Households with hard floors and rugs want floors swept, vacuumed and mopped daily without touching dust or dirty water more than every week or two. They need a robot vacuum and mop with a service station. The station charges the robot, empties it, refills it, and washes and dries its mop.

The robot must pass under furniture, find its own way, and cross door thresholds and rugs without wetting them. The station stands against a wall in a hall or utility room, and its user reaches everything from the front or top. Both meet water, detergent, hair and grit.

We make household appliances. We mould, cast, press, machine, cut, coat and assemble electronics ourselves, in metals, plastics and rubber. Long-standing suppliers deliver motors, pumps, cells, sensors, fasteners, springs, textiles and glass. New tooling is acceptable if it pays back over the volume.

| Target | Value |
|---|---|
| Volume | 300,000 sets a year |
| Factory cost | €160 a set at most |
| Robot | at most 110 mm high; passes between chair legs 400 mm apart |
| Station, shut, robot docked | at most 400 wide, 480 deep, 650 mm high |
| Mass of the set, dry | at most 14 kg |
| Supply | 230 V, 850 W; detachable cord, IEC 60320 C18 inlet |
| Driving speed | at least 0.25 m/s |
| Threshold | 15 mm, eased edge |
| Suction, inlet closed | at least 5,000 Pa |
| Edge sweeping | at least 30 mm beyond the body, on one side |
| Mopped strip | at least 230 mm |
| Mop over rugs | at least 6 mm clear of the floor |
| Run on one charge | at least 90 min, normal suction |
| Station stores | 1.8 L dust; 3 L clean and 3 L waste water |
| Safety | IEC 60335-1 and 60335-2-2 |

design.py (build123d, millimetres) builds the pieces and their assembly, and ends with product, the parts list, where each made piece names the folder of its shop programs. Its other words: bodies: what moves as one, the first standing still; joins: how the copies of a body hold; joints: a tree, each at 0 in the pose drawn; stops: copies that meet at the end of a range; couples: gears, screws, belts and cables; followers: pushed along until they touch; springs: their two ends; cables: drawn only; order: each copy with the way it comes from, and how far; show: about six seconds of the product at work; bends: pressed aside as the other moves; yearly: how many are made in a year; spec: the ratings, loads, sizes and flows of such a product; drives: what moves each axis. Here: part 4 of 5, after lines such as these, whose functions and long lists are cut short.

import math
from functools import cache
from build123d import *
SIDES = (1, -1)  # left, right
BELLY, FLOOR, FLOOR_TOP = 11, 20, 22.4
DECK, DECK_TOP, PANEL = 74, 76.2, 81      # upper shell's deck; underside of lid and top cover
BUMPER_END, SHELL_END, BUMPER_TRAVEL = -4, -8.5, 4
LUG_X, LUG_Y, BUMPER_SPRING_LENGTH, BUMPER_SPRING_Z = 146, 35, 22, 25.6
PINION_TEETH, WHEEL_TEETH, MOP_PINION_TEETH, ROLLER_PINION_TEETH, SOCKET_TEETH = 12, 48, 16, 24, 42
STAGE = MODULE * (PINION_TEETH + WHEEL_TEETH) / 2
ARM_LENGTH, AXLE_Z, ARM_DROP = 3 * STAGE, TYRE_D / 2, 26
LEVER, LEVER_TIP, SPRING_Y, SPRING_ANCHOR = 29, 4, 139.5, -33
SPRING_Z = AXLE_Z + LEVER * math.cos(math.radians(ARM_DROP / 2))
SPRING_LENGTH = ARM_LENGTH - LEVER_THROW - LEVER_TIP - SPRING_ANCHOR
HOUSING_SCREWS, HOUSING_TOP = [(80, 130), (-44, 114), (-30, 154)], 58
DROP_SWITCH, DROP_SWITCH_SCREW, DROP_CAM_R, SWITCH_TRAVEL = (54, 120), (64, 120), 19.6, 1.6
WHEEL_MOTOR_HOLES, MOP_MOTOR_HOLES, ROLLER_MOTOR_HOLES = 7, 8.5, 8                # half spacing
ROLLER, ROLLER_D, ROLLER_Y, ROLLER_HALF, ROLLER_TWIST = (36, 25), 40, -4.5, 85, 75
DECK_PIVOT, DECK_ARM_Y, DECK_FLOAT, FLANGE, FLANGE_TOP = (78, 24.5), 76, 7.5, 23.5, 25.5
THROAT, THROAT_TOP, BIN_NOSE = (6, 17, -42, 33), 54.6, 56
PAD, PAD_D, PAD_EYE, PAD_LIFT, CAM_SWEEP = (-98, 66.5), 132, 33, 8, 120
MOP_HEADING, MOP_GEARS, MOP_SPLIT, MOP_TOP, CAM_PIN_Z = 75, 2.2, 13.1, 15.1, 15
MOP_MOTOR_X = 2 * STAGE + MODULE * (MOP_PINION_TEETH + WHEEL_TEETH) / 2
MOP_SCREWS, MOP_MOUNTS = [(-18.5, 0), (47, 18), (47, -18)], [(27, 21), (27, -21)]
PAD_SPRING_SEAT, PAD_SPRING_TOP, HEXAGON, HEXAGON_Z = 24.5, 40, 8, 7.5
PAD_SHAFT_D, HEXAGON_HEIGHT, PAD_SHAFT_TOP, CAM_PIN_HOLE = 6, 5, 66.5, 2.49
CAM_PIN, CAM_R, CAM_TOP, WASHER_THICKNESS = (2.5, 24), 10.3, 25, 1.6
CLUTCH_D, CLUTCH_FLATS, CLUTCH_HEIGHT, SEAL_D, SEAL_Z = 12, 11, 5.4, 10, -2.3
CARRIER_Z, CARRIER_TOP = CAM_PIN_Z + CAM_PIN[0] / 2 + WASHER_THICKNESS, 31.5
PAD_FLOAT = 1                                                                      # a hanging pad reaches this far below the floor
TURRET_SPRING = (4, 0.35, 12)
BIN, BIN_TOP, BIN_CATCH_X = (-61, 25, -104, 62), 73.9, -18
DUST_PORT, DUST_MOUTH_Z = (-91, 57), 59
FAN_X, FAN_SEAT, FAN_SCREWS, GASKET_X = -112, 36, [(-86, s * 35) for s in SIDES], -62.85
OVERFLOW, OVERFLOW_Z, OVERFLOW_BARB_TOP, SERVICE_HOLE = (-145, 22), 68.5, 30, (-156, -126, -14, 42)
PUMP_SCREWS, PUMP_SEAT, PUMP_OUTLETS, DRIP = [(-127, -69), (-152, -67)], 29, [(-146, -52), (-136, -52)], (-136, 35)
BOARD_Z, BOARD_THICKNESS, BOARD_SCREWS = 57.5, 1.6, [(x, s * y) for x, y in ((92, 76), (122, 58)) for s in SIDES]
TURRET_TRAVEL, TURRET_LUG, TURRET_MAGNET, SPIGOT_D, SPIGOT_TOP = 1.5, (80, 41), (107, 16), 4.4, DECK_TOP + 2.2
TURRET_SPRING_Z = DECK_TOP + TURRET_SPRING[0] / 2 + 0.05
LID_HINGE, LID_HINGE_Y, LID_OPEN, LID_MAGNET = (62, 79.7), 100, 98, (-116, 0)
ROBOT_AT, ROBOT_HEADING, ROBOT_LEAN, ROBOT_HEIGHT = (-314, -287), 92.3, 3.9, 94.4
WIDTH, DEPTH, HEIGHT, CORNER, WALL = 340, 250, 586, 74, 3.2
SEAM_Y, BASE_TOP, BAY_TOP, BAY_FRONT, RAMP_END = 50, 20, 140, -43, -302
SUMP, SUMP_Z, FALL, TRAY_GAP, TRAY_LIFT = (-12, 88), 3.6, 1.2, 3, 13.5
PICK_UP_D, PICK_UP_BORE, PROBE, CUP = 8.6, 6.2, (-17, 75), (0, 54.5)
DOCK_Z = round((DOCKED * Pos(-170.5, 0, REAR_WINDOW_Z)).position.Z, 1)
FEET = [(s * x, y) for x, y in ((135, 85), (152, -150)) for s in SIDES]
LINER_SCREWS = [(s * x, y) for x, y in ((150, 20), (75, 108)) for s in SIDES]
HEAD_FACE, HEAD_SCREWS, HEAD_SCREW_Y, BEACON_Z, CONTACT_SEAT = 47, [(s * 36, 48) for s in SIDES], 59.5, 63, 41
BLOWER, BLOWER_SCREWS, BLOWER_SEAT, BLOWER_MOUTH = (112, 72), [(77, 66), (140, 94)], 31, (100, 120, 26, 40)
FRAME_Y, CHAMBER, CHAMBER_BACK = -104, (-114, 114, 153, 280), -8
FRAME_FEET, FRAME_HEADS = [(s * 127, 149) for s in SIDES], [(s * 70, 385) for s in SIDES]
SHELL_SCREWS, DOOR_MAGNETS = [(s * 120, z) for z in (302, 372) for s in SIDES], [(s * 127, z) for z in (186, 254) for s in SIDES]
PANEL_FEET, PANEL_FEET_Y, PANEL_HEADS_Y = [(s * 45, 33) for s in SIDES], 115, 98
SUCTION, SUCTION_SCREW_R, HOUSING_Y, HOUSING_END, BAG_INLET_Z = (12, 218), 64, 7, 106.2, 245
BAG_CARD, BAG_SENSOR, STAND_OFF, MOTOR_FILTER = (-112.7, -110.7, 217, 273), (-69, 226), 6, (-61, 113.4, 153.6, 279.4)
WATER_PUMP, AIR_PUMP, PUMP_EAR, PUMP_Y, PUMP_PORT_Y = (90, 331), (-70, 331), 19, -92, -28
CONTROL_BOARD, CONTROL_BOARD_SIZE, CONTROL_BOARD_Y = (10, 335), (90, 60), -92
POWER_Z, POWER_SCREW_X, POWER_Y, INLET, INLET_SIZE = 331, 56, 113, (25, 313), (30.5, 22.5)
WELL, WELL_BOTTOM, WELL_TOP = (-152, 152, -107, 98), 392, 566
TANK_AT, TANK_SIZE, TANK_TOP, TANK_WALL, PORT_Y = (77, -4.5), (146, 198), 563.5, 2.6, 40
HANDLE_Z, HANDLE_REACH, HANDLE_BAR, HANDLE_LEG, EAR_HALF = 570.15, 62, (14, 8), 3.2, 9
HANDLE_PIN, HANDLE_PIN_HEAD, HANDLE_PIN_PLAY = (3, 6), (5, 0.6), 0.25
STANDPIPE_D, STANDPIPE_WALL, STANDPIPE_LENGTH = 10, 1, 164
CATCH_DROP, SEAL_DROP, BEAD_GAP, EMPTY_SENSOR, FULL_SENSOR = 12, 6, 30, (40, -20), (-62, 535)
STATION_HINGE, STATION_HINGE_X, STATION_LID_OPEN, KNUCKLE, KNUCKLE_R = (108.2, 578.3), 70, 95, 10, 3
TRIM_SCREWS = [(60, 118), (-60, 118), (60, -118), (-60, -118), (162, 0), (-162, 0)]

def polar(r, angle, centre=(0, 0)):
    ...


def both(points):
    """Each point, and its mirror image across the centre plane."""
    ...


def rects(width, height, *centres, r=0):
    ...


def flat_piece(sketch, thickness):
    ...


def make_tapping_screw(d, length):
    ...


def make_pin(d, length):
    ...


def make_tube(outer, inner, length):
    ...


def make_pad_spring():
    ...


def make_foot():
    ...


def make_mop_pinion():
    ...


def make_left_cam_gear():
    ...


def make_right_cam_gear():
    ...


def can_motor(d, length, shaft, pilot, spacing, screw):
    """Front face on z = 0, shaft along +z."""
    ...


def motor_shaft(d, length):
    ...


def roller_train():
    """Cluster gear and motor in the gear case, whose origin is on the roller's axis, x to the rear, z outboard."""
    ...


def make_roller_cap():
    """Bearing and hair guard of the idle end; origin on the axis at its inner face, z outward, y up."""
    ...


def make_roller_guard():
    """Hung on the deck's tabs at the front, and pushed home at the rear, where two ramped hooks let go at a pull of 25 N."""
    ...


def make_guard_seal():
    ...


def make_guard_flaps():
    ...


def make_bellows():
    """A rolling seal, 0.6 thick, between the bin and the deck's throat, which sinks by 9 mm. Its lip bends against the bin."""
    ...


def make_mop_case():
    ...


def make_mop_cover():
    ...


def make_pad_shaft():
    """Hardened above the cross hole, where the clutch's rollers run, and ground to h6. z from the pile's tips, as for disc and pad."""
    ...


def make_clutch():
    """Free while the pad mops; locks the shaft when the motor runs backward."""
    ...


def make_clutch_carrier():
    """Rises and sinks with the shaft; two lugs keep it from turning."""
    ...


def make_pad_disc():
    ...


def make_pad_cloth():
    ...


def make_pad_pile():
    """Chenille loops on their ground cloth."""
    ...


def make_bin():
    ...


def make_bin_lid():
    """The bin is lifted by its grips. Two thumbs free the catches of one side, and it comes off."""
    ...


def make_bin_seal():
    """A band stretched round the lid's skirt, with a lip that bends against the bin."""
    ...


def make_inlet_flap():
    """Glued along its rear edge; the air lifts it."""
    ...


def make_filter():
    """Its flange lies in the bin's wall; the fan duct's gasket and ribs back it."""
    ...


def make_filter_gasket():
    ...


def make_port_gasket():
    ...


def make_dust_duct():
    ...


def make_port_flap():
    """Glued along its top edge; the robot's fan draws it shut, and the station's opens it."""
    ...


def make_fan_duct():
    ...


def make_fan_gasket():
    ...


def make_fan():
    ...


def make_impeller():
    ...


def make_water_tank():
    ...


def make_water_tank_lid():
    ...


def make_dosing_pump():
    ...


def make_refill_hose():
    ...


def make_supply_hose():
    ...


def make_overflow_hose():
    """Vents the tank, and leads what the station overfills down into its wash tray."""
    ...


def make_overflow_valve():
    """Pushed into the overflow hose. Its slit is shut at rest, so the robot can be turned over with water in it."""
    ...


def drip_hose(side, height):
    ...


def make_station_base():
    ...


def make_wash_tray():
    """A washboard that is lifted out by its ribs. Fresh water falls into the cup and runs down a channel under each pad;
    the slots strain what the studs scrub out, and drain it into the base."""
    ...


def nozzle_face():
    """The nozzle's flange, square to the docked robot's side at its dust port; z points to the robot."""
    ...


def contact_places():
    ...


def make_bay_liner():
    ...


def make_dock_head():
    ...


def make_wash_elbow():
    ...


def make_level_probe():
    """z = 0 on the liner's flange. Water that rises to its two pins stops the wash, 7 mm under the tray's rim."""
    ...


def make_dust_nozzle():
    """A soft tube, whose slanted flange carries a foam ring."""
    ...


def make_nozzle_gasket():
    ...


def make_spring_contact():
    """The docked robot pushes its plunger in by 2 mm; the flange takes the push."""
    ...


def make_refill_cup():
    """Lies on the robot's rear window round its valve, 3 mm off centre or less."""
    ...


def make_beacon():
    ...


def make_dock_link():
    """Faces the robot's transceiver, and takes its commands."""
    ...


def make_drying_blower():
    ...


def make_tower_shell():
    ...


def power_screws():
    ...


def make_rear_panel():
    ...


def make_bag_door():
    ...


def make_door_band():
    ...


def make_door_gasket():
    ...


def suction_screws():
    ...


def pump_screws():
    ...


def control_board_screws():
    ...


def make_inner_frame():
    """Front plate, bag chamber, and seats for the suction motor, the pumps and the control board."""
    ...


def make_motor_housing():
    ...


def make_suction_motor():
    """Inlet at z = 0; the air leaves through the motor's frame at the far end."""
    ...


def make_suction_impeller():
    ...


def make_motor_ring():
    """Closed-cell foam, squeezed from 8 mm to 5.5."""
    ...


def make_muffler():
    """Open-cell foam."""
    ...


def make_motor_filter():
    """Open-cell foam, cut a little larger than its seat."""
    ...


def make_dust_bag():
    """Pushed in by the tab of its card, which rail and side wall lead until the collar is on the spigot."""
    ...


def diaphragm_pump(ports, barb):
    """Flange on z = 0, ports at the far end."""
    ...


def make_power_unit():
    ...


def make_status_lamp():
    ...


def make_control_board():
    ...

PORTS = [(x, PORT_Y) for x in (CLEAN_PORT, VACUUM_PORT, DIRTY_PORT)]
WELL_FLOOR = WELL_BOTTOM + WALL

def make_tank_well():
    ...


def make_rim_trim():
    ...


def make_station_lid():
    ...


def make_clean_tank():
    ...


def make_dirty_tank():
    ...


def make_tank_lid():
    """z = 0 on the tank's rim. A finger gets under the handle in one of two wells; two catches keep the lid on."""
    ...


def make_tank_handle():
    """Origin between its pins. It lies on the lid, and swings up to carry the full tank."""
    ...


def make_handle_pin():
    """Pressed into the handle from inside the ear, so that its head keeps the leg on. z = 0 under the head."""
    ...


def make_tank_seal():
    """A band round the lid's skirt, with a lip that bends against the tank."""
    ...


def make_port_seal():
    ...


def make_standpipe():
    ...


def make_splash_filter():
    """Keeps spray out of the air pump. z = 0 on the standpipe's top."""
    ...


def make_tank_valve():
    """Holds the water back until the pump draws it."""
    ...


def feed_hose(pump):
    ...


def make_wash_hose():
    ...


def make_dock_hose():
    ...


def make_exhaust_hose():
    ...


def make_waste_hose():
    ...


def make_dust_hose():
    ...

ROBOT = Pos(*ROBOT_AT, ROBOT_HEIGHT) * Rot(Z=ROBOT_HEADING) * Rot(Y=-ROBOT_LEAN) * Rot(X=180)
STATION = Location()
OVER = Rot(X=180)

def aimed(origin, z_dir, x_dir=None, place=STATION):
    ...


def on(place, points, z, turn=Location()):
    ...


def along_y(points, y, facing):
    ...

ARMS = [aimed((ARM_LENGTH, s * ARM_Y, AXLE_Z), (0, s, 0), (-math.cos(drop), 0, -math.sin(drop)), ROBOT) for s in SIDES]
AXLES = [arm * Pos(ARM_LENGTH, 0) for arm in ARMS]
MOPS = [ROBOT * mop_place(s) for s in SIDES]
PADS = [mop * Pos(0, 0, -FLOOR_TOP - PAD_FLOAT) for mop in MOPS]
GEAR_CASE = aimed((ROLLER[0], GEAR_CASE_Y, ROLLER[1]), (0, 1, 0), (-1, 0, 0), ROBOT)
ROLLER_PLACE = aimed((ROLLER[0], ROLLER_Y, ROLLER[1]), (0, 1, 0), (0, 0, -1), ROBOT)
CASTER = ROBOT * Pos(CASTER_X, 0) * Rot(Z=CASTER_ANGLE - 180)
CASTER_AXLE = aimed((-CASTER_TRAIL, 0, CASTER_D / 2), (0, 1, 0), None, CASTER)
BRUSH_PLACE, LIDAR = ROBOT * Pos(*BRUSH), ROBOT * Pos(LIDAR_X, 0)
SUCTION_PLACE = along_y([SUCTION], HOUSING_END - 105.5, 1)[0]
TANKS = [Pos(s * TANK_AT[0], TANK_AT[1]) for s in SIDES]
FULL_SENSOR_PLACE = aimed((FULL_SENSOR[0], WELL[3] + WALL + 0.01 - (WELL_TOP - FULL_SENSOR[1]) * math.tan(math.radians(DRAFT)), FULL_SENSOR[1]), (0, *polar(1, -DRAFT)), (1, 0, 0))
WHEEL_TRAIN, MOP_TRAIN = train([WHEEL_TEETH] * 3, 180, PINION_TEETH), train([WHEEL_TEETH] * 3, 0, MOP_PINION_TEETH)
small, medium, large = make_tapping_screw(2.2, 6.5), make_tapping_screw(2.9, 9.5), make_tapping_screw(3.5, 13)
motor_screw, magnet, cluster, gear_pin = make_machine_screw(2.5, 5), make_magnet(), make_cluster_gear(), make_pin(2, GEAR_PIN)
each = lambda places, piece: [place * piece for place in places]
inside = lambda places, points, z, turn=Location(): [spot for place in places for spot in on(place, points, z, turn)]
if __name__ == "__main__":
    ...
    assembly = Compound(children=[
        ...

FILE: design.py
        aimed((ROLLER[0], -92, ROLLER[1]), (0, -1, 0), (1, 0, 0), ROBOT) * make_roller_cap(),  # Roller cap-1
        ROBOT * make_roller_guard(),  # Roller guard-1
        ROBOT * make_guard_seal(),  # Guard seal-1
        ROBOT * make_guard_flaps(),  # Guard flaps-1
        ROBOT * make_bellows(),  # Bellows-1

        *each(MOPS, make_mop_case()),  # Mop case
        *each(MOPS, make_mop_cover()),  # Mop cover
        *each(inside(MOPS, MOP_SCREWS, MOP_TOP), small),  # Mop cover screw
        *each(inside(MOPS, MOP_MOUNTS, MOP_TOP), medium),  # Mop drive screw
        *each(inside(MOPS, [(MOP_MOTOR_X, 0)], MOP_TOP, OVER), can_motor(24.4, 30.8, 2, 6.4, MOP_MOTOR_HOLES, 2.5)),  # Mop motor
        *each(inside(MOPS, [(MOP_MOTOR_X, 0)], MOP_TOP, OVER), motor_shaft(2, 13.1)),  # Mop motor shaft
        *each(inside(MOPS, both([(MOP_MOTOR_X, MOP_MOTOR_HOLES)]), MOP_SPLIT, OVER), motor_screw),  # Mop motor screw
        *each(inside(MOPS, [(MOP_MOTOR_X, 0)], MOP_GEARS - 0.1, MOP_TRAIN[3]), make_mop_pinion()),  # Mop pinion
        MOPS[0] * make_left_cam_gear(),  # Left cam gear-1
        MOPS[1] * make_right_cam_gear(),  # Right cam gear-1
        *each(inside(MOPS, [(0, 0)], SEAL_Z), make_tube(SEAL_D, PAD_SHAFT_D, 2)),  # Shaft seal
        *each(PADS, make_pad_shaft()),  # Pad shaft
        *each([aimed((-CAM_PIN[1] / 2, 0, CAM_PIN_Z), (1, 0, 0), None, mop) for mop in MOPS], make_pin(*CAM_PIN)),  # Cam pin
        *each(inside(MOPS, [(0, 0)], CARRIER_Z - WASHER_THICKNESS), make_tube(12, 6.4, WASHER_THICKNESS)),  # Spring washer
        *each(MOPS, make_clutch_carrier()),  # Clutch carrier
        *each(inside(MOPS, [(0, 0)], PAD_SPRING_SEAT - CLUTCH_HEIGHT), make_clutch()),  # One-way clutch
        *each(inside(MOPS, [(0, 0)], PAD_SPRING_SEAT), make_pad_spring()),  # Pad spring
        *each(PADS, make_pad_disc()),  # Pad disc
        *each(inside(PADS, [(0, 0)], HEXAGON_Z - 3), magnet),  # Pad magnet
        *each(inside(PADS, [(0, 0)], 5.5), make_tube(84, 40, 0.5)),  # Hook tape
        *each(inside(PADS, [(0, 0)], 3.5), make_pad_cloth()),  # Pad cloth
        *each(PADS, make_pad_pile()),  # Pad pile

        ROBOT * make_bin(),  # Dust bin-1
        ROBOT * make_bin_lid(),  # Bin lid-1
        ROBOT * Pos(0, 0, BIN_TOP - 3) * make_bin_seal(),  # Bin seal-1
        ROBOT * Pos(0, 0, BIN_NOSE + 1.8) * make_inlet_flap(),  # Inlet flap-1
        ROBOT * make_filter(),  # Filter-1
        aimed((GASKET_X, 0, 0), (1, 0, 0), (0, 1, 0), ROBOT) * make_filter_gasket(),  # Filter gasket-1
        aimed((GASKET_X, *DUST_PORT), (1, 0, 0), (0, 1, 0), ROBOT) * make_port_gasket(),  # Port gasket-1
        ROBOT * make_dust_duct(),  # Dust duct-1
        aimed((-129, *DUST_PORT), (1, 0, 0), (0, 1, 0), ROBOT) * make_port_flap(),  # Port flap-1
        ROBOT * make_fan_duct(),  # Fan duct-1
        ROBOT * Pos(FAN_X, 0, FAN_SEAT) * make_fan_gasket(),  # Fan gasket-1
        ROBOT * make_fan(),  # Fan-1
        ROBOT * Pos(FAN_X, 0) * make_impeller(),  # Fan impeller-1
        *each(on(ROBOT, FAN_SCREWS, FAN_SEAT + 2), make_tapping_screw(2.9, 13)),  # Fan screw
        ROBOT * make_water_tank(),  # Water tank-1
        ROBOT * make_water_tank_lid(),  # Water tank lid-1
        ROBOT * make_dosing_pump(),  # Dosing pump-1
        *each(on(ROBOT, PUMP_SCREWS, PUMP_SEAT + 2), small),  # Dosing pump screw
        ROBOT * make_refill_hose(),  # Refill hose-1
        ROBOT * make_supply_hose(),  # Supply hose-1
        ROBOT * make_overflow_hose(),  # Overflow hose-1
        ROBOT * Pos(*OVERFLOW, OVERFLOW_BARB_TOP) * make_overflow_valve(),  # Overflow valve-1
        ROBOT * drip_hose(1, 69),  # Left drip hose-1
        ROBOT * drip_hose(-1, 58),  # Right drip hose-1

        make_station_base(),  # Station base-1
        *each(on(STATION, FEET, 3), make_foot()),  # Foot
        make_wash_tray(),  # Wash tray-1
        make_bay_liner(),  # Bay liner-1
        *each(on(STATION, LINER_SCREWS, BASE_TOP + WALL), large),  # Liner screw
        make_dock_head(),  # Dock head-1
        *each(along_y(HEAD_SCREWS, HEAD_SCREW_Y, -1), medium),  # Dock head screw
        *each(along_y(contact_places(), CONTACT_SEAT, 1), make_spring_contact()),  # Spring contact
        along_y([(0, DOCK_Z)], HEAD_FACE, -1)[0] * make_refill_cup(),  # Refill cup-1
        make_beacon(),  # Beacon-1
        make_dock_link(),  # Dock link-1
        make_wash_elbow(),  # Wash elbow-1
        Pos(*PROBE, BASE_TOP + WALL) * make_level_probe(),  # Level probe-1
        make_dust_nozzle(),  # Dust nozzle-1
        nozzle_face() * make_nozzle_gasket(),  # Nozzle gasket-1
        make_drying_blower(),  # Drying blower-1
        *each(on(STATION, BLOWER_SCREWS, BLOWER_SEAT + 2), medium),  # Blower screw
        make_inner_frame(),  # Inner frame-1
        *each(along_y(FRAME_FEET + FRAME_HEADS, FRAME_Y, -1), large),  # Frame screw
        *each(along_y([SUCTION], CHAMBER_BACK + WALL, 1) + along_y([SUCTION], HOUSING_END, -1), make_motor_ring()),  # Motor ring
        SUCTION_PLACE * make_suction_motor(),  # Suction motor-1
        SUCTION_PLACE * make_suction_impeller(),  # Suction impeller-1
        make_motor_housing(),  # Motor housing-1
        *each(along_y(suction_screws(), HOUSING_Y + WALL, 1), large),  # Motor housing screw
        along_y([SUCTION], HOUSING_END + WALL, 1)[0] * make_muffler(),  # Muffler-1
        along_y([(0, 0)], CHAMBER_BACK - STAND_OFF, -1)[0] * make_motor_filter(),  # Motor filter-1
        make_dust_bag(),  # Dust bag-1
        along_y([BAG_SENSOR], CHAMBER_BACK + WALL, 1)[0] * flat_piece(rects(10, 10, (0, 0), r=1), 4),  # Bag sensor-1
        along_y([WATER_PUMP], PUMP_Y, 1)[0] * diaphragm_pump([(0, -7), (-7, 6), (7, 6)], (6.4, 4.4)),  # Water pump-1
        along_y([AIR_PUMP], PUMP_Y, 1)[0] * diaphragm_pump([(0, -7), (0, 6)], (6.4, 4.4)),  # Air pump-1
        *each(along_y(pump_screws(), PUMP_Y + 2, 1), medium),  # Pump screw
        along_y([CONTROL_BOARD], CONTROL_BOARD_Y, 1)[0] * make_control_board(),  # Control board-1
        *each(along_y(control_board_screws(), CONTROL_BOARD_Y + BOARD_THICKNESS, 1), medium),  # Control board screw
        make_tank_well(),  # Tank well-1
        *each([Pos(*EMPTY_SENSOR, WELL_BOTTOM - 3), FULL_SENSOR_PLACE], flat_piece(rects(24, 14, (0, 0), r=2), 3)),  # Level sensor
        *each(on(STATION, PORTS, WELL_FLOOR - 11), make_port_seal()),  # Port seal
        TANKS[0] * make_clean_tank(),  # Clean tank-1
        TANKS[1] * make_dirty_tank(),  # Dirty tank-1
        Pos(*PORTS[0], WELL_FLOOR - 8) * make_tank_valve(),  # Tank valve-1
        *each(on(STATION, PORTS[1:], WELL_FLOOR - 8), make_standpipe()),  # Standpipe
        Pos(*PORTS[1], WELL_FLOOR - 8 + STANDPIPE_LENGTH) * make_splash_filter(),  # Splash filter-1
        *each(inside(TANKS, [(0, 0)], TANK_TOP), make_tank_lid()),  # Tank lid
        *each(inside(TANKS, [(0, 0)], TANK_TOP - SEAL_DROP), make_tank_seal()),  # Tank seal
        *each(inside(TANKS, [(0, 0)], HANDLE_Z), make_tank_handle()),  # Tank handle
        *each([aimed((s * (TANK_SIZE[0] / 2 - TANK_WALL - HANDLE_PIN_PLAY), 0, HANDLE_Z), (s, 0, 0), None, tank) for tank in TANKS for s in SIDES], make_handle_pin()),  # Handle pin
        make_station_lid(),  # Station lid-1
        *each([aimed((s * (STATION_HINGE_X - KNUCKLE), *STATION_HINGE), (s, 0, 0)) for s in SIDES], make_pin(3, 2 * KNUCKLE)),  # Hinge pin
        make_rim_trim(),  # Rim trim-1
        *each(on(STATION, TRIM_SCREWS, WELL_TOP - WALL, OVER), make_tapping_screw(2.2, 9.5)),  # Trim screw
        feed_hose(WATER_PUMP),  # Clean water hose-1
        feed_hose(AIR_PUMP),  # Vacuum hose-1
        make_exhaust_hose(),  # Exhaust hose-1
        make_wash_hose(),  # Wash hose-1
        make_dock_hose(),  # Dock hose-1
        make_waste_hose(),  # Waste hose-1
        make_dust_hose(),  # Dust hose-1
        make_tower_shell(),  # Tower shell-1
        *each(along_y(SHELL_SCREWS, FRAME_Y + WALL, 1), large),  # Shell screw
        make_status_lamp(),  # Status lamp-1
        make_rear_panel(),  # Rear panel-1
        *each(along_y(PANEL_FEET, PANEL_FEET_Y + WALL, 1) + along_y(FRAME_HEADS, PANEL_HEADS_Y + WALL, 1), large),  # Panel screw
        make_power_unit(),  # Power unit-1
        *each(along_y(power_screws(), POWER_Y - 2, -1), medium),  # Power unit screw
        make_bag_door(),  # Bag door-1
        make_door_band(),  # Door band-1
        along_y([(0, 0)], FRAME_Y, -1)[0] * make_door_gasket(),  # Door gasket-1
        *each(along_y(DOOR_MAGNETS, FRAME_Y, 1) + along_y(DOOR_MAGNETS, FRAME_Y - 0.05, -1), magnet),  # Door magnet
    ])


# ---------------------------------------------------------------- the product
def point(place, *xyz):
    return [round(v, 3) for v in (place * Pos(*xyz)).position]


def way(place, *xyz):
    return [round(v, 5) for v in (place * Pos(*xyz)).position - place.position]


def copies(name, count, first=1):
    return [f"{name}-{first + k}" for k in range(count)]


def made(folder, material, finish):
    return {"folder": folder, "material": material, "finish": finish}


def bought(what, finish, grams, **more):
    return {"bought": what, "finish": finish, "grams": grams, **more}


def tapped(d, pitch, points, start, end):
    return [{"male": False, "d": d, "pitch": pitch, "from": [x, y, start], "to": [x, y, end]} for x, y in points]


def hinge(name, base, moves, place, at=(0, 0, 0), axis=(0, 0, 1), **more):
    return {"name": name, "type": "hinge", "on": base, "moves": moves, "at": point(place, *at), "axis": way(place, *axis), **more}


def put(names, direction=None, travel=30):
    return {"put": [names] if isinstance(names, str) else names, **({"from": direction, "travel": travel} if direction else {})}


def led(names, *moves):
    """A way in of several straight moves, each (direction, distance), from the piece's place outward."""
    return {"put": [names], "path": [[round(v * distance, 3) for v in direction] for direction, distance in moves]}


def laid(name):
    return {"put": [name], "in_place": "threaded"}


def group(name, *steps):
    return {"group": name, "steps": list(steps)}


def placed(steps):
    return [name for step in steps for name in (placed(step["steps"]) if "group" in step else step["put"]) if name[0] != "@"]


WHITE, GREY, BLACK, CREAM, SILVER = "#f1f1ec plastic", "#c4c6c6 plastic", "black plastic", "#e6dfb4 plastic", "#b2b2b6 paint"
MOULDED = {
    ("ABS", WHITE): ["Chassis", "Bottom cover", "Rear skid", "Upper shell", "Top cover", "Top lid", "Turret cap", "Bumper", "Bumper strip", "Left wheel housing",
                     "Right wheel housing", "Pad disc", "Fan duct", "Dust duct", "Station base", "Wash tray", "Bay liner", "Dock head",
                     "Station lid", "Tower shell", "Bag door"],
    ("ABS V0", WHITE): ["Inner frame", "Rear panel", "Motor housing"],
    ("ABS", GREY): ["Left wheel arm", "Right wheel arm", "Arm cover", "Motor cap", "Caster fork", "Roller guard", "Drive plug", "Idle plug"],
    ("ABS", BLACK): ["Wheel hub", "Roller deck", "Roller gear case", "Roller gear cover"],
    ("ABS", "#adadb1 plastic"): ["Tank well"],
    ("ABS", SILVER): ["Rim trim", "Door band"],
    ("PC", BLACK): ["Front window", "Side window", "Rear window"],
    ("PC", "clear"): ["Dust bin", "Bin lid"],
    ("PP", "#dfe3e4 plastic"): ["Water tank", "Water tank lid", "Clean tank", "Dirty tank", "Tank lid", "Tank handle"],
    ("acetal (POM)", WHITE): ["Fast gear", "Axle gear", "Left cam gear", "Right cam gear", "Roller cap", "Mop case", "Mop cover"],
    ("acetal (POM)", BLACK): ["Caster wheel"],
    ("PA6", CREAM): ["Wheel pinion", "Mop pinion", "Roller pinion", "Socket gear", "Clutch carrier"],
    ("PA6-GF30", BLACK): ["Slow gear"],
    ("TPE", "black rubber"): ["Tyre"],
    ("TPU", CREAM): ["Side brush"],
    ("TPU", "#c9c3a0 plastic"): ["Guard flaps", "Guard seal"],
    ("TPU", GREY): ["Key pad", "Dust nozzle", "Service cover"],
    ("TPU", "#f0502a plastic"): ["Roller sleeve"],
    ("silicone", GREY): ["Tank seal", "Port seal", "Bellows", "Bin seal"],
}
OTHERS = {
    ("foam", "black rubber"): ["Filter gasket", "Port gasket", "Fan gasket", "Door gasket", "Muffler", "Motor ring", "Nozzle gasket", "Motor filter"],
    ("rubber EPDM", "black rubber"): ["Inlet flap", "Port flap"],
    ("fabric", "#8a8474 plastic"): ["Pad cloth"],
    ("ABS", BLACK): ["Roller tube"],
    ("PP", WHITE): ["Standpipe"],
    ("stainless steel 430", "stainless steel"): ["Axle", "Caster stem"],
    ("stainless steel 420", "stainless steel"): ["Pad shaft"],
    ("brass C260", "nickel"): ["Charging stud"],
    ("mild steel S235", "zinc steel"): ["Counterweight"],
    ("stainless steel 304", "stainless steel"): ["Wheel spring", "Pad spring", "Bumper spring", "Turret spring"],
    ("FR4", "green"): ["Main board", "Key board", "Control board"],
}
STANDARD = {
    "TAPPING 2.2x6.5": ["Skid screw", "Top cover screw", "Key board screw", "Strip screw", "Bumper sensor screw", "Cliff sensor screw", "Wall sensor screw", "Obstacle module screw",
                        "Arm screw", "Drop switch screw", "Side brush screw", "Gear cover screw", "Mop cover screw", "Dosing pump screw"],
    "TAPPING 2.9x9.5": ["Cover screw", "Post screw", "Main board screw", "Wheel housing screw", "Gearmotor screw", "Gear case screw", "Mop drive screw",
                        "Dock head screw", "Blower screw", "Pump screw", "Control board screw", "Power unit screw"],
    "TAPPING 3.5x13": ["Liner screw", "Frame screw", "Motor housing screw", "Shell screw", "Panel screw"],
    "TAPPING 2.2x9.5": ["Lidar screw", "Trim screw"], "TAPPING 2.9x13": ["Fan screw"], "TAPPING 2.9x32": ["Counterweight screw"],
    "ISO7045 M2x4": ["Wheel motor screw"], "ISO7045 M2.5x5": ["Roller motor screw", "Mop motor screw"],  # bought with a locking patch
    "ISO2338 2x14": ["Gear pin"], "ISO2338 2.5x24": ["Cam pin"], "ISO7089 M6": ["Spring washer"], "ISO7089 M3": ["Turret washer"],
    "BEARING 685": ["Axle bearing inner ring", "Axle bearing outer ring"], "BEARING 6801": ["Roller bearing inner ring", "Roller bearing outer ring"],
    "MAGNET 6x3": ["Lid magnet", "Pad magnet", "Door magnet", "Turret magnet"], "FOOT 10x3": ["Foot"],
}
WHEEL_MOTOR, MOP_MOTOR, ROLLER_MOTOR = (f"DC motor {size} and knurled shaft" for size in ("500 size 14.4 V 4 W with magnetic encoder", "370 size 14.4 V 6 W", "385 size 14.4 V 15 W"))
BRUSH_GEARMOTOR, LIDAR_UNIT, FAN_UNIT = "DC motor 14.4 V 2 W with flat 45:1 gearbox", "laser distance scanner 5 V 2 W with belt motor", "brushless motor 14.4 V 40 W, 35000 rpm, with 6000 Pa fan"
SWITCH, SUCTION_UNIT = "plunger microswitch 30 V 0.1 A, 2 mm travel", "vacuum motor 230 V 800 W with thermal cut-out"
silicone_hose = lambda size, grams: bought(f"silicone hose {size}", "#e4e6e2 plastic", grams, material="silicone")
knurled_pin = lambda length: bought(f"dowel pin 3 x {length}, knurled at one end", "stainless steel", round(0.055 * length, 1), material="stainless steel 304")
UNITS = {
    "Caster pin": knurled_pin(28), "Roller pin": knurled_pin(12), "Hinge pin": knurled_pin(2 * KNUCKLE),
    "Handle pin": bought("flat-head pin 3 x 6, knurled at its end", "stainless steel", 0.4, material="stainless steel 304"),
    "One-way clutch": bought("one-way roller clutch 6 x 12 x 5.4, 0.8 N m, in a case with two flats", BLACK, 1.3),
    "Shaft seal": bought("lip seal 6 x 10 x 2, NBR in a steel case", BLACK, 0.3),
    "Wheel motor": bought(WHEEL_MOTOR, "zinc steel", 58, threads=tapped(2, 0.4, both([(0, WHEEL_MOTOR_HOLES)]), 0, -4)), "Wheel motor shaft": bought(WHEEL_MOTOR, "steel", 0.5),
    "Mop motor": bought(MOP_MOTOR, "zinc steel", 52, threads=tapped(2.5, 0.45, both([(0, MOP_MOTOR_HOLES)]), 0, -4)), "Mop motor shaft": bought(MOP_MOTOR, "steel", 0.7),
    "Roller motor": bought(ROLLER_MOTOR, "zinc steel", 78, threads=tapped(2.5, 0.45, both([(0, ROLLER_MOTOR_HOLES)]), 0, -4)), "Roller motor shaft": bought(ROLLER_MOTOR, "steel", 0.9),
    "Side brush gearmotor": bought(BRUSH_GEARMOTOR, BLACK, 50), "Side brush shaft": bought(BRUSH_GEARMOTOR, WHITE, 3, material="acetal (POM)"),
    "Lidar base": bought(LIDAR_UNIT, BLACK, 105, material="ABS"), "Lidar head": bought(LIDAR_UNIT, "#e2551c plastic", 50),
    "Fan": bought(FAN_UNIT, BLACK, 125), "Fan impeller": bought(FAN_UNIT, BLACK, 35),
    "Battery": bought("lithium-ion battery pack 4S2P 14.4 V 5200 mAh with protection board, thermistor and socket", "#2a6fd0 plastic", 410),
    "Cliff sensor": bought("infrared cliff sensor 3.3 V", BLACK, 3), "Wall sensor": bought("infrared wall sensor 3.3 V", BLACK, 4),
    "Bumper sensor": bought("slotted optical switch 3.3 V", BLACK, 2), "Wheel drop switch": bought(SWITCH, BLACK, 2), "Switch plunger": bought(SWITCH, WHITE, 0.05),
    "Obstacle module": bought("structured light sensor module 5 V 1 W", BLACK, 18), "Dock receiver": bought("infrared transceiver 3.3 V", BLACK, 1),
    "Speaker": bought("speaker 28 mm 8 ohm 1 W", BLACK, 12), "Dosing pump": bought("two-channel peristaltic pump 5 V 1 W", WHITE, 35),
    "Refill valve": bought("check valve 7 mm", BLACK, 1), "Refill cup": bought("silicone suction cup 12 mm", "#e4e6e2 plastic", 0.4, material="silicone"),
    "Overflow valve": bought("silicone slit valve 4 mm, opens either way at 3 kPa", GREY, 0.1, material="silicone"),
    "Wash elbow": bought("barbed elbow 4 mm", WHITE, 0.7, material="PP"), "Level probe": bought("two-pin water level probe 3.3 V, stainless", BLACK, 2),
    "Dock link": bought("infrared transceiver 3.3 V", BLACK, 1), "Bag sensor": bought("reflective infrared sensor 3.3 V", BLACK, 1),
    "Splash filter": bought("porous hydrophobic membrane filter cap 10 mm", WHITE, 0.6, material="HDPE"),
    "Filter": bought("pleated E11 filter 86 x 29 with mesh pre-filter, in a flanged rubber frame", WHITE, 12, material="TPE"),
    "Brush tuft": bought("nylon bristle tuft", "#c9bd8c plastic", 0.5, material="PA6", flexible=True),
    "Bristle row": bought("nylon strip brush", BLACK, 3, material="PA6"),
    "Hook tape": bought("self-adhesive hook tape ring", GREY, 2, material="fabric"), "Pad pile": bought("chenille microfibre", "#8f8878 plastic", 10, material="fabric"),
    "Refill hose": silicone_hose("3 x 5", 1), "Supply hose": silicone_hose("3 x 5", 1), "Left drip hose": silicone_hose("3 x 5", 2), "Right drip hose": silicone_hose("3 x 5", 1),
    "Clean water hose": silicone_hose("6 x 9", 5), "Vacuum hose": silicone_hose("6 x 9", 5), "Waste hose": silicone_hose("8 x 11", 24), "Overflow hose": silicone_hose("4 x 6", 1),
    "Exhaust hose": silicone_hose("4 x 7", 5), "Wash hose": silicone_hose("4 x 7", 15), "Dock hose": silicone_hose("4 x 7", 14), "Dust hose": bought("suction hose 32 x 36", GREY, 70, material="TPE"),
    "Spring contact": bought("spring-loaded charging contact 3 A with flange and knurled barrel", "brass", 3), "Beacon": bought("infrared beacon module 5 V", BLACK, 3),
    "Drying blower": bought("radial blower 20 V 4 W", BLACK, 70), "Suction motor": bought(SUCTION_UNIT, "zinc steel", 1110), "Suction impeller": bought(SUCTION_UNIT, "aluminium", 140),
    "Water pump": bought("diaphragm water pump 20 V 5 W with two-way valve", WHITE, 130), "Air pump": bought("diaphragm vacuum pump 20 V 6 W", WHITE, 100),
    "Power unit": bought("enclosed power supply 230 V to 20 V 45 W with IEC C18 inlet, fuse and motor relay", BLACK, 260),
    "Status lamp": bought("LED light bar 5 V", "#8d8d8d plastic", 1), "Level sensor": bought("capacitive level sensor 5 V", BLACK, 3),
    "Tank valve": bought("silicone slit valve 10 mm, opens at 8 kPa", GREY, 1, material="silicone"), "Dust bag": bought("nonwoven dust bag 2.5 L with card and rubber collar", WHITE, 30, material="fabric"),
}
pieces = {name: made(name.lower().replace(" ", "_"), *look) for table in (MOULDED, OTHERS) for look, names in table.items() for name in names}
pieces.update({name: {"bought": size} for size, names in STANDARD.items() for name in names}, **UNITS)

UP, DOWN, AHEAD, ASTERN, LEFT, RIGHT = [way(ROBOT, *v) for v in ((0, 0, 1), (0, 0, -1), (1, 0, 0), (-1, 0, 0), (0, 1, 0), (0, -1, 0))]
TOP, BOTTOM, FRONT, BACK = [0, 0, 1], [0, 0, -1], [0, -1, 0], [0, 1, 0]
UPRIGHT, ON_THE_FLOOR = {"robot on the floor.turn": 180 - ROBOT_LEAN}, round(CAM_SWEEP * PAD_FLOAT / PAD_LIFT)
WIND_BACK = CAM_SWEEP - ON_THE_FLOOR

bodies, joints, couples, drives, joins, stops, springs, followers, modules = {"station": []}, [], [], [], [], [], [], [], []

def gear_train(name, base, motor, *shafts):
    """Shafts from the output on: (joint, place, teeth that drive the one before, copy of that pinion, copy of the wheel it drives, teeth of that wheel)."""
    for (driver, *_), (joint, place, teeth, small_gear, large_gear, large_teeth) in zip(((name,), *shafts), shafts):
        joints.append(hinge(joint, base, joint, place))
        couples.append({"follows": joint, "drive": driver, "ratio": -large_teeth / teeth, "between": [small_gear, large_gear]})
    bodies.update({joint: [small_gear] for joint, _, _, small_gear, _, _ in shafts})
    bodies[shafts[-1][0]].append(motor)
    joins.append([shafts[-1][3], motor, "press"])


for k, (side, Side) in enumerate((("left", "Left"), ("right", "Right"))):
    own = lambda name, count=1: copies(name, count, k * count + 1) if count > 1 else f"{name}-{k + 1}"
    arm, housing, cam = f"{Side} wheel arm-1", f"{Side} wheel housing-1", f"{Side} cam gear-1"
    inner, outer, arm_pins, mop_pins = own("Axle bearing inner ring", 2), own("Axle bearing outer ring", 2), own("Gear pin", 2), copies("Gear pin", 2, 5 + 2 * k)
    fast, slow, out, inward = f"Fast gear-{k + 3}", f"Slow gear-{k + 3}", (LEFT, RIGHT)[k], (RIGHT, LEFT)[k]

    # Wheel: 12 to 48 teeth three times, 64:1, greased. The bridge's current limit caps the peak: 49 N on the last teeth, 58 MPa in acetal and glass-filled nylon
    bodies[f"{side} wheel arm"] = [arm, own("Arm cover"), own("Motor cap"), own("Wheel motor"), *own("Arm screw", 4), *own("Wheel motor screw", 2), *arm_pins, *outer]
    bodies[f"{side} wheel"] = [own("Wheel hub"), own("Tyre"), own("Axle"), own("Axle gear"), *inner]
    joints += [hinge(f"{side} wheel arm", "robot", f"{side} wheel arm", ARMS[k], axis=(0, 0, SIDES[k]), range=[0, ARM_DROP]),
               hinge(f"{side} wheel", f"{side} wheel arm", f"{side} wheel", AXLES[k])]
    gear_train(f"{side} wheel", f"{side} wheel arm", own("Wheel motor shaft"),
               (f"{side} wheel slow gear", ARMS[k] * Pos(2 * STAGE, 0, 7), PINION_TEETH, own("Slow gear"), own("Axle gear"), WHEEL_TEETH),
               (f"{side} wheel fast gear", ARMS[k] * Pos(STAGE, 0, 5), PINION_TEETH, own("Fast gear"), own("Slow gear"), WHEEL_TEETH),
               (f"{side} wheel rotor", ARMS[k], PINION_TEETH, own("Wheel pinion"), own("Fast gear"), WHEEL_TEETH))
    drives.append({"joint": f"{side} wheel", "by": [own("Wheel motor"), own("Wheel motor shaft")], "rated": 0.25, "peak": 0.7, "speed": 490})
    stops += [{"joint": f"{side} wheel arm", "at": angle, "between": [arm, housing]} for angle in (0, ARM_DROP)]
    bodies[f"{side} drop switch"] = [own("Switch plunger")]
    joints.append({"name": f"{side} drop switch", "type": "slide", "on": "robot", "moves": f"{side} drop switch", "axis": DOWN, "range": [0, SWITCH_TRAVEL],
                   "at": point(ROBOT, DROP_SWITCH[0], SIDES[k] * DROP_SWITCH[1], HOUSING_TOP)})
    followers.append({"joint": f"{side} drop switch", "between": [own("Switch plunger"), arm], "toward": 1})
    springs.append({"copy": own("Wheel spring"), "from": ["robot", point(ROBOT, SPRING_ANCHOR, SIDES[k] * SPRING_Y, SPRING_Z)],
                    "to": [f"{side} wheel arm", point(ROBOT, SPRING_ANCHOR + SPRING_LENGTH, SIDES[k] * SPRING_Y, SPRING_Z)]})
    joins += [[name, arm, "press"] for name in arm_pins + outer] + [[name, own("Axle"), "press"] for name in (*inner, own("Wheel hub"), own("Axle gear"))]
    joins += [[own("Tyre"), own("Wheel hub"), "overmould"], [own("Motor cap"), arm, "press"]]  # the cap is a spigot, kept in by the well's wall
    # The axle is pressed into the inboard bearing against a tube anvil in the empty outboard seat. The outboard bearing follows, pushed on both rings, with the axle's head backed
    modules += [group(f"{side} wheel", put(own("Wheel hub")), put(own("Tyre"), inward), put(own("Axle"), inward, 40)),
                group(f"{side} wheel arm", put(arm), put([inner[1], outer[1]], inward), put([own("Wheel motor"), own("Wheel motor shaft")], inward),
                      put(own("Wheel motor screw", 2), out), put(own("Motor cap"), inward), put(own("Wheel pinion"), out), put(arm_pins, out),
                      put(f"@{side} wheel", inward, 45), put([inner[0], outer[0]], out), put(own("Fast gear"), out), put(own("Slow gear"), out),
                      put(own("Axle gear"), out), put(own("Arm cover"), out), put(own("Arm screw", 4), out))]

    # Pad: 16 to 48, then 12 to 48 twice, 48:1, greased. Run backward, the one-way clutch locks the shaft, and the cam gear winds the pad up with 28 mN m
    # until the motor's current shows the stop; clutch and gearing keep it up. Run forward, the pad sinks, turns free of the clutch, and floats on its spring with 3.3 N,
    # of which the pin's friction takes a sixth. It floats straight along the cam's stop, not along the ramp
    bodies[f"{side} pad drive"] = [cam]
    bodies[f"{side} pad"] = [own(name) for name in ("Pad shaft", "Cam pin", "Spring washer", "Pad disc", "Pad magnet", "Hook tape", "Pad cloth", "Pad pile")]
    joints += [hinge(f"{side} pad", "robot", f"{side} pad drive", MOPS[k], (0, 0, CAM_PIN_Z)),
               {**hinge(f"{side} pad lift", f"{side} pad drive", f"{side} pad", MOPS[k], (0, 0, CAM_PIN_Z)), "type": "screw", "pitch": SIDES[k] * PAD_LIFT * 360 / CAM_SWEEP, "range": sorted([0, SIDES[k] * CAM_SWEEP])}]
    bodies[f"{side} clutch"] = [own("Clutch carrier"), own("One-way clutch")]
    joints.append({"name": f"{side} clutch", "type": "slide", "on": "robot", "moves": f"{side} clutch", "at": point(MOPS[k], 0, 0, CARRIER_TOP), "axis": UP, "range": [0, PAD_SPRING_TOP - CARRIER_TOP]})
    followers.append({"joint": f"{side} clutch", "between": [own("Clutch carrier"), own("Spring washer")], "toward": -1})
    gear_train(f"{side} pad", "robot", own("Mop motor shaft"),
               (f"{side} pad slow gear", MOPS[k] * Pos(STAGE, 0, 7), PINION_TEETH, slow, cam, WHEEL_TEETH),
               (f"{side} pad fast gear", MOPS[k] * Pos(2 * STAGE, 0, 5), PINION_TEETH, fast, slow, WHEEL_TEETH),
               (f"{side} pad rotor", MOPS[k] * Pos(MOP_MOTOR_X, 0, MOP_TOP), MOP_PINION_TEETH, own("Mop pinion"), fast, WHEEL_TEETH))
    drives.append({"joint": f"{side} pad", "by": [own("Mop motor"), own("Mop motor shaft")], "rated": 0.2, "peak": 0.6, "speed": 1080})
    stops += [{"joint": f"{side} pad lift", "at": angle, "between": [own("Cam pin"), cam]} for angle in (0, SIDES[k] * CAM_SWEEP)]
    springs.append({"copy": own("Pad spring"), "from": [f"{side} clutch", point(MOPS[k], 0, 0, PAD_SPRING_SEAT)], "to": ["robot", point(MOPS[k], 0, 0, PAD_SPRING_TOP)]})
    joins += [[name, own("Mop case"), "press"] for name in (*mop_pins, own("Shaft seal"))] + [[own("One-way clutch"), own("Clutch carrier"), "press"]]
    joins += [[own("Cam pin"), own("Pad shaft"), "press"], [own("Pad magnet"), own("Pad disc"), "glue"], [own("Pad magnet"), own("Pad shaft"), "magnet"],
              [own("Hook tape"), own("Pad disc"), "glue"], [own("Pad cloth"), own("Pad disc"), "press"], [own("Pad pile"), own("Pad cloth"), "sew"]]  # the hook tape holds the cloth
    modules += [group(f"{side} mop cover", put(own("Mop cover")), put([own("Mop motor"), own("Mop motor shaft")], UP), put(own("Mop motor screw", 2), DOWN), put(own("Mop pinion"), DOWN)),
                group(f"{side} clutch", put(own("Clutch carrier")), put(own("One-way clutch"), UP)),
                group(f"{side} mop drive", put(own("Mop case")), put(own("Shaft seal"), DOWN), put(mop_pins, UP), put(fast, UP), put(slow, UP), put(cam, UP), put(own("Pad shaft"), DOWN, 70),
                      led(own("Cam pin"), (way(MOPS[k], -1, 0, 0), 25), (UP, 30)), put(own("Spring washer"), UP, 40), put(f"@{side} clutch", UP, 40), put(own("Pad spring"), UP, 40),
                      put(f"@{side} mop cover", UP, 50), put(own("Mop cover screw", 3), UP)),
                group(f"{side} cloth", put(own("Pad cloth")), put(own("Pad pile"), DOWN)),
                group(f"{side} pad", put(own("Pad disc")), put(own("Pad magnet"), UP), put(own("Hook tape"), DOWN), put(f"@{side} cloth", DOWN))]
    springs.append({"copy": own("Bumper spring"), "from": ["bumper", point(ROBOT, LUG_X, SIDES[k] * LUG_Y, BUMPER_SPRING_Z)],
                    "to": ["robot", point(ROBOT, LUG_X - BUMPER_SPRING_LENGTH, SIDES[k] * LUG_Y, BUMPER_SPRING_Z)]})
    springs.append({"copy": own("Turret spring"), "from": ["turret cap", point(ROBOT, TURRET_LUG[0], SIDES[k] * TURRET_LUG[1], TURRET_SPRING_Z)],
                    "to": ["robot", point(ROBOT, TURRET_LUG[0] - TURRET_SPRING[2], SIDES[k] * TURRET_LUG[1], TURRET_SPRING_Z)]})

for k, tank in enumerate(("clean", "dirty")):
    handle, pins = f"Tank handle-{k + 1}", copies("Handle pin", 2, 2 * k + 1)
    bodies[f"{tank} tank handle"] = [handle, *pins]
    joints.append(hinge(f"{tank} tank handle", "station", f"{tank} tank handle", TANKS[k], (0, 0, HANDLE_Z), (-1, 0, 0), range=[0, 180], after={"station lid": STATION_LID_OPEN}, holds_by="hand"))
    stops += [{"joint": f"{tank} tank handle", "at": angle, "between": [handle, f"Tank lid-{k + 1}"]} for angle in (0, 180)]
    joins += [[pin, handle, "press"] for pin in pins]

TIP_X = -195
TIP_Z = (ROBOT_HEIGHT + TIP_X * math.sin(math.radians(ROBOT_LEAN))) / (1 + math.cos(math.radians(ROBOT_LEAN)))
joints = [
    {"name": "robot on the floor", "type": "turn-slide", "on": "station", "moves": "robot", "at": point(ROBOT, TIP_X, 0, TIP_Z), "axis": [*polar(-1, ROBOT_HEADING), 0], "about": LEFT,
     "range": {"slide": [0, 250], "turn": [0, 180 - ROBOT_LEAN]}, "lifts_off": True, "lifted": True, "holds_by": "hand"},
    *joints,
    hinge("caster swivel", "robot", "caster", CASTER, (0, 0, 40)),
    hinge("caster wheel", "caster", "caster wheel", CASTER_AXLE),
    hinge("roller deck", "robot", "roller deck", ROBOT, (DECK_PIVOT[0], 0, DECK_PIVOT[1]), (0, -1, 0), range=[0, DECK_FLOAT], holds_by="load"),  # it floats on the floor by its weight
    hinge("roller", "roller deck", "roller", GEAR_CASE),
    hinge("side brush", "robot", "side brush", BRUSH_PLACE, (0, 0, FLOOR)),
    hinge("lidar", "robot", "lidar head", LIDAR, (0, 0, DECK)),
    hinge("fan", "robot", "impeller", ROBOT, (FAN_X, 0, 60)),
    {"name": "bumper", "type": "slide", "on": "robot", "moves": "bumper", "at": point(ROBOT, LUG_X, 0, FLOOR), "axis": ASTERN, "range": [0, BUMPER_TRAVEL]},
    {"name": "turret cap", "type": "slide", "on": "robot", "moves": "turret cap", "at": point(LIDAR, 0, 0, DECK_TOP), "axis": ASTERN, "range": [0, TURRET_TRAVEL]},
    hinge("top lid", "robot", "top lid", ROBOT, (LID_HINGE[0], 0, LID_HINGE[1]), (0, 1, 0), range=[0, LID_OPEN], after=UPRIGHT, holds_by="hand"),  # magnets keep it shut
    hinge("emptying fan", "station", "suction impeller", SUCTION_PLACE, (0, 0, 60)),
    hinge("station lid", "station", "station lid", STATION, (0, *STATION_HINGE), (-1, 0, 0), range=[0, STATION_LID_OPEN], holds_by="hand"),
]
bodies.update({
    "caster": ["Caster fork-1", "Caster stem-1", "Caster pin-1"], "caster wheel": ["Caster wheel-1"],
    "roller deck": ["Roller deck-1", "Roller gear case-1", "Roller gear cover-1", "Roller motor-1", "Gear pin-9", "Roller bearing outer ring-1", "Roller cap-1", "Roller guard-1", "Guard seal-1",
                    "Guard flaps-1", *copies("Gear case screw", 2), *copies("Gear cover screw", 3), *copies("Roller motor screw", 2)],
    "roller": ["Roller tube-1", "Roller sleeve-1", *copies("Bristle row", 3), "Drive plug-1", "Idle plug-1", "Roller pin-1", "Socket gear-1", "Roller bearing inner ring-1"],
    "side brush": ["Side brush-1", "Side brush shaft-1", "Side brush screw-1", *copies("Brush tuft", 3)], "lidar head": ["Lidar head-1"], "impeller": ["Fan impeller-1"],
    "bumper": ["Bumper-1", "Bumper strip-1", "Front window-1", "Side window-1", *copies("Strip screw", 6)], "top lid": ["Top lid-1", "Lid magnet-2"], "station lid": ["Station lid-1"],
    "suction impeller": ["Suction impeller-1"], "turret cap": ["Turret cap-1", "Turret magnet-1"],
})
# Roller: 24 to 48, then 12 to 42, 7:1; its bridge's limit of 3 A sets the peak
gear_train("roller", "roller deck", "Roller motor shaft-1",
           ("roller gear", GEAR_CASE * Pos(*roller_train()[0], 10), PINION_TEETH, "Fast gear-5", "Socket gear-1", SOCKET_TEETH),
           ("roller rotor", GEAR_CASE * Pos(*roller_train()[1]), ROLLER_PINION_TEETH, "Roller pinion-1", "Fast gear-5", WHEEL_TEETH))
drives += [{"joint": "roller", "by": ["Roller motor-1", "Roller motor shaft-1"], "rated": 0.07, "peak": 0.2, "speed": 7800},
           {"joint": "side brush", "by": ["Side brush gearmotor-1", "Side brush shaft-1"], "rated": 0.03, "peak": 0.12, "speed": 1080},
           {"joint": "lidar", "by": ["Lidar base-1", "Lidar head-1"], "rated": 0.005, "peak": 0.015, "speed": 1800},
           {"joint": "fan", "by": ["Fan-1", "Fan impeller-1"], "rated": 0.009, "peak": 0.03, "speed": 210000},
           {"joint": "emptying fan", "by": ["Suction motor-1", "Suction impeller-1"], "rated": 0.17, "peak": 0.5, "speed": 180000}]
stops += [{"joint": "roller deck", "at": 0, "between": ["Roller deck-1", "Chassis-1"]}, {"joint": "roller deck", "at": DECK_FLOAT, "between": ["Roller deck-1", "Bottom cover-1"]},
          *[{"joint": "bumper", "at": at, "between": ["Bumper strip-1", "Chassis-1"]} for at in (0, BUMPER_TRAVEL)],
          *[{"joint": "turret cap", "at": at, "between": ["Turret cap-1", "Upper shell-1"]} for at in (0, TURRET_TRAVEL)],
          {"joint": "top lid", "at": 0, "between": ["Top lid-1", "Upper shell-1"]}, {"joint": "top lid", "at": LID_OPEN, "between": ["Top lid-1", "Top cover-1"]},
          *[{"joint": "station lid", "at": at, "between": ["Station lid-1", "Tank well-1"]} for at in (0, STATION_LID_OPEN)]]

# Bin, filters, guard, roller, pads, tanks, the lids of bin and tanks, tray, bag and door come off by hand, but are listed with what holds them
# The bellows' cuff is bonded round the deck's throat with RTV silicone, and rolls with it
HELD = {
    "press": {"Caster fork-1": ["Caster stem-1", "Caster pin-1"], "Roller gear case-1": ["Gear pin-9", "Roller bearing outer ring-1"], "Socket gear-1": ["Roller bearing inner ring-1"],
              "Idle plug-1": ["Roller pin-1"], "Roller guard-1": ["Guard seal-1"], "Chassis-1": ["Bellows-1"],
              "Rear window-1": copies("Charging stud", 2), "Dust bin-1": ["Filter-1"], "Bin lid-1": ["Bin seal-1"], "Upper shell-1": ["Service cover-1"], "Standpipe-1": ["Splash filter-1"],
              "Refill hose-1": ["Refill valve-1", "Water tank lid-1"], "Supply hose-1": ["Dosing pump-1", "Water tank lid-1"], "Left drip hose-1": ["Dosing pump-1", "Chassis-1"],
              "Right drip hose-1": ["Dosing pump-1", "Chassis-1"], "Overflow hose-1": ["Water tank lid-1", "Chassis-1", "Overflow valve-1"], "Bay liner-1": ["Waste hose-1", "Level probe-1"],
              "Dock head-1": [*copies("Spring contact", 2), "Dock hose-1", "Refill cup-1", "Wash elbow-1"], "Wash elbow-1": ["Wash hose-1"],
              "Dust hose-1": ["Dust nozzle-1", "Inner frame-1"], "Water pump-1": ["Clean water hose-1", "Wash hose-1", "Dock hose-1"], "Air pump-1": ["Vacuum hose-1", "Exhaust hose-1"],
              "Tank well-1": [*copies("Port seal", 3), *copies("Hinge pin", 2), "Clean water hose-1", "Vacuum hose-1", "Waste hose-1"],
              "Clean tank-1": ["Tank valve-1", "Port seal-1", "Tank seal-1"], "Dirty tank-1": ["Port seal-2", "Port seal-3", "Tank seal-2"],
              "Tank lid-1": ["Tank seal-1"], "Tank lid-2": ["Tank seal-2"], "Inner frame-1": ["Dust bag-1", "Motor ring-1", "Motor filter-1"],
              "Suction motor-1": copies("Motor ring", 2), "Motor housing-1": ["Motor ring-2"]},
    "glue": {"Roller tube-1": ["Drive plug-1", "Idle plug-1"], "Roller sleeve-1": copies("Bristle row", 3), "Roller guard-1": ["Guard flaps-1"], "Side brush-1": copies("Brush tuft", 3),
             "Bumper-1": ["Front window-1", "Side window-1"], "Upper shell-1": ["Rear window-1", "Dust duct-1", "Lid magnet-1"], "Top lid-1": ["Lid magnet-2"],
             "Rear window-1": ["Dock receiver-1", "Refill valve-1"], "Chassis-1": ["Speaker-1", "Fan duct-1"], "Turret cap-1": ["Turret magnet-1"],
             "Dust bin-1": ["Inlet flap-1"], "Fan duct-1": ["Filter gasket-1", "Fan gasket-1"], "Dust duct-1": ["Port gasket-1", "Port flap-1"], "Station base-1": copies("Foot", 4),
             "Dust nozzle-1": ["Bay liner-1", "Nozzle gasket-1"], "Dock head-1": ["Beacon-1", "Dock link-1"], "Motor housing-1": ["Muffler-1"], "Tank well-1": copies("Level sensor", 2), "Tower shell-1": ["Status lamp-1"],
             "Inner frame-1": ["Door gasket-1", "Bag sensor-1", *copies("Door magnet", 4)], "Bag door-1": ["Door band-1", *copies("Door magnet", 4, 5)]},
    "snap": {"Roller guard-1": ["Roller deck-1"], "Dust bin-1": ["Upper shell-1"], "Bin lid-1": ["Dust bin-1"], "Tank lid-1": ["Clean tank-1"], "Tank lid-2": ["Dirty tank-1"]},
    "overmould": {"Roller sleeve-1": ["Roller tube-1"]},
    "weld": {"Water tank lid-1": ["Water tank-1"], "Dirty tank-1": copies("Standpipe", 2)},
    "magnet": {f"Door magnet-{k}": [f"Door magnet-{k + 4}"] for k in range(1, 5)},
    "rests": {"Wash tray-1": ["Station base-1"]},
}
joins += [[name, other, how] for how, table in HELD.items() for name, others in table.items() for other in others]

robot_steps = [
    *modules,
    group("caster", put("Caster fork-1"), put("Caster wheel-1", DOWN), put("Caster pin-1", way(CASTER, 0, 1, 0), 40)),
    group("water tank", put("Water tank-1"), put("Water tank lid-1", RIGHT)),
    group("rear window", put("Rear window-1"), put(copies("Charging stud", 2), ASTERN), put("Refill valve-1", AHEAD), put("Dock receiver-1", AHEAD)),
    group("dust duct", put("Dust duct-1"), put("Port flap-1", ASTERN, 40), put("Port gasket-1", AHEAD)),
    group("top lid", put("Top lid-1"), put("Lid magnet-2", DOWN)),
    group("bumper", put("Bumper-1"), put("Front window-1", ASTERN), put("Side window-1", LEFT)),
    group("upper shell", put("Upper shell-1"), led("@rear window", (AHEAD, 4.5), (DOWN, 70)), put("@dust duct", DOWN, 70), put("Lid magnet-1", UP), put(["Lidar base-1", "Lidar head-1"], DOWN, 50),
          group("turret cap", put("Turret cap-1"), put("Turret magnet-1", UP)), put("@turret cap", UP), put(copies("Turret spring", 2), UP), put(copies("Turret washer", 4), UP),
          put(copies("Lidar screw", 4), UP), put("Key pad-1", UP), put("Key board-1", DOWN), put(copies("Key board screw", 2), DOWN),
          group("bin lid", put("Bin lid-1"), put("Bin seal-1", DOWN)), group("bin", put("Dust bin-1"), put("Inlet flap-1", UP), put("Filter-1", ASTERN), put("@bin lid", UP)),
          put("@bin", UP, 70), put("Service cover-1", UP), put("@top lid", UP), put("Top cover-1", UP), put(copies("Top cover screw", 4), DOWN)),
    group("gear case", put("Roller gear case-1"), put(["Roller bearing inner ring-1", "Roller bearing outer ring-1"], LEFT), put(["Roller motor-1", "Roller motor shaft-1"], RIGHT),
          put(copies("Roller motor screw", 2), LEFT), put("Gear pin-9", LEFT), put("Socket gear-1", LEFT), put("Fast gear-5", LEFT), put("Roller pinion-1", LEFT),
          put("Roller gear cover-1", LEFT), put(copies("Gear cover screw", 3), LEFT)),
    group("roller deck", put("Roller deck-1"), put("@gear case", LEFT, 50), put(copies("Gear case screw", 2), LEFT)),
    group("roller", put("Roller tube-1"), put("Roller sleeve-1", LEFT, 180), *[put(f"Bristle row-{k + 1}", way(ROLLER_PLACE, *polar(1, 97 + 120 * k), 0)) for k in range(3)],
          put("Drive plug-1", LEFT), put("Idle plug-1", RIGHT), put("Roller pin-1", RIGHT), put("Roller cap-1", RIGHT)),
    group("guard", put("Roller guard-1"), put("Guard seal-1", UP), put("Guard flaps-1", UP)),
    group("side brush", put("Side brush-1"), put(copies("Brush tuft", 3), UP)),
    put("Chassis-1"), put("@caster", DOWN, 40), put("Caster stem-1", UP),
    put("@left mop drive", UP, 60), put("@right mop drive", UP, 60), put(copies("Mop drive screw", 4), UP),
    put("Fan duct-1", UP, 50), put("Filter gasket-1", UP, 50), put("Fan gasket-1", UP), put(["Fan-1", "Fan impeller-1"], UP, 50), put(copies("Fan screw", 2), UP),
    put("@water tank", UP, 60), put("Dosing pump-1", UP, 50), put(copies("Dosing pump screw", 2), UP), laid("Supply hose-1"),
    put("Overflow valve-1", UP), laid("Overflow hose-1"), laid("Left drip hose-1"), laid("Right drip hose-1"),
    put("Speaker-1", UP), put("Bellows-1", UP), put(copies("Cliff sensor", 4), UP), put(copies("Cliff sensor screw", 4), UP), put("Wall sensor-1", UP), put("Wall sensor screw-1", UP),
    put(copies("Bumper spring", 2), UP), put(copies("Bumper sensor", 2), UP), put(copies("Bumper sensor screw", 2), UP), put("Obstacle module-1", UP), put(copies("Obstacle module screw", 2), UP),
    put(["Side brush gearmotor-1", "Side brush shaft-1"], UP, 60), put(copies("Gearmotor screw", 2), UP), put("Counterweight-1", UP), put("Counterweight screw-1", UP),
    put("@left wheel arm", UP, 90), put("@right wheel arm", UP, 90), put(["Left wheel housing-1", "Right wheel housing-1"], UP, 50), put(copies("Wheel housing screw", 6), UP),
    put(copies("Wheel spring", 2), UP), *[put([f"Wheel drop switch-{k}", f"Switch plunger-{k}"], UP) for k in (1, 2)], put(copies("Drop switch screw", 2), UP),
    put("@roller deck", DOWN, 70), put("Main board-1", UP), put(copies("Main board screw", 4), UP),
    # All leads are plugged in now, those from the upper shell while it is held beside the chassis. The refill hose goes on through the service hole, with lid and cover lifted
    put("@upper shell", UP, 70), laid("Refill hose-1"), put(copies("Post screw", 6), DOWN, 50), put("@bumper", AHEAD, 60), put("Bumper strip-1", DOWN), put(copies("Strip screw", 6), DOWN),
    put("Battery-1", DOWN, 50), put("Bottom cover-1", DOWN, 50), put(copies("Cover screw", 4), DOWN), put("Rear skid-1", DOWN), put("Skid screw-1", DOWN),
    led("@roller", (RIGHT, 5.3), (DOWN, 50)), put("@guard", DOWN), put("@side brush", DOWN), put("Side brush screw-1", DOWN), put("@left pad", DOWN), put("@right pad", DOWN),
]
station_steps = [
    group("dock head", put("Dock head-1"), put(copies("Spring contact", 2), FRONT), put("Refill cup-1", FRONT), led("Wash elbow-1", (TOP, 5), (BACK, 30)), put(["Beacon-1", "Dock link-1"], BACK)),
    group("bay", put("Bay liner-1"), put("@dock head", FRONT, 200), put(copies("Dock head screw", 2), FRONT), put("Dust nozzle-1", FRONT, 200), put("Nozzle gasket-1", FRONT, 200),
          put("Level probe-1", TOP, 130), put("Drying blower-1", TOP, 130), put(copies("Blower screw", 2), TOP)),
    group("frame", put("Inner frame-1"), put(copies("Door magnet", 4), FRONT), put("Door gasket-1", FRONT), put("Bag sensor-1", BACK), put("Motor ring-1", BACK), put(["Suction motor-1", "Suction impeller-1"], BACK), put("Motor ring-2", BACK),
          put("Motor housing-1", BACK, 110), put(copies("Motor housing screw", 4), BACK), put("Muffler-1", BACK), put(["Water pump-1", "Air pump-1"], BACK), put(copies("Pump screw", 4), BACK),
          put("Control board-1", BACK), put(copies("Control board screw", 4), BACK)),
    *[group(f"tank lid {k}", put(f"Tank lid-{k}"), put(f"Tank seal-{k}", BOTTOM)) for k in (1, 2)],
    group("clean tank", put("Clean tank-1"), put("Tank valve-1", TOP, 180), put("@tank lid 1", TOP), put("Tank handle-1", TOP), put("Handle pin-1", [-1, 0, 0]), put("Handle pin-2", [1, 0, 0])),
    group("dirty tank", put("Dirty tank-1"), put(copies("Standpipe", 2), TOP, 180), put("Splash filter-1", TOP), put("@tank lid 2", TOP),
          put("Tank handle-2", TOP), put("Handle pin-3", [-1, 0, 0]), put("Handle pin-4", [1, 0, 0])),
    group("tank well", put("Tank well-1"), put("Level sensor-1", BOTTOM), put("Level sensor-2", BACK), put(copies("Port seal", 3), TOP, 190), put("@clean tank", TOP, 200), put("@dirty tank", TOP, 200),
          put("Station lid-1", TOP), put("Hinge pin-1", [1, 0, 0], 100), put("Hinge pin-2", [-1, 0, 0], 100), put("Rim trim-1", TOP), put(copies("Trim screw", 6), BOTTOM)),
    group("tower shell", put("Tower shell-1"), put("Status lamp-1", BACK)),
    group("rear panel", put("Rear panel-1"), put("Power unit-1", FRONT), put(copies("Power unit screw", 2), FRONT)),
    group("door", put("Bag door-1"), put("Door band-1", FRONT), put(copies("Door magnet", 4, 5), BACK)),
    put("Station base-1"), put(copies("Foot", 4), BOTTOM), put("@bay", TOP), put(copies("Liner screw", 4), TOP),
    put("@frame", FRONT, 250), put(copies("Frame screw", 2), FRONT), put("@tank well", TOP, 40), put(copies("Frame screw", 2, 3), FRONT),
    put("@tower shell", FRONT, 200), put(copies("Shell screw", 4), BACK),
    *[laid(f"{name} hose-1") for name in ("Clean water", "Vacuum", "Exhaust", "Wash", "Dock", "Waste", "Dust")],
    put("@rear panel", BACK, 90), put(copies("Panel screw", 4), BACK), put("Motor filter-1", FRONT, 120), put("Dust bag-1", FRONT, 120), put("@door", FRONT, 60),
    led("Wash tray-1", (TOP, TRAY_LIFT), (FRONT, 200)),
]
bodies["robot"] = [name for name in placed(robot_steps) if not any(name in others for others in bodies.values())]


# Cores of a lead, in the order of its plug's pins. Sensors have the supply first and the return last; motors and the power unit have their pair first.
PAIR, THREE_CORE, FOUR_CORE, FIVE_CORE = (["red", *["white", "yellow", "green"][:n], "black"] for n in range(4))
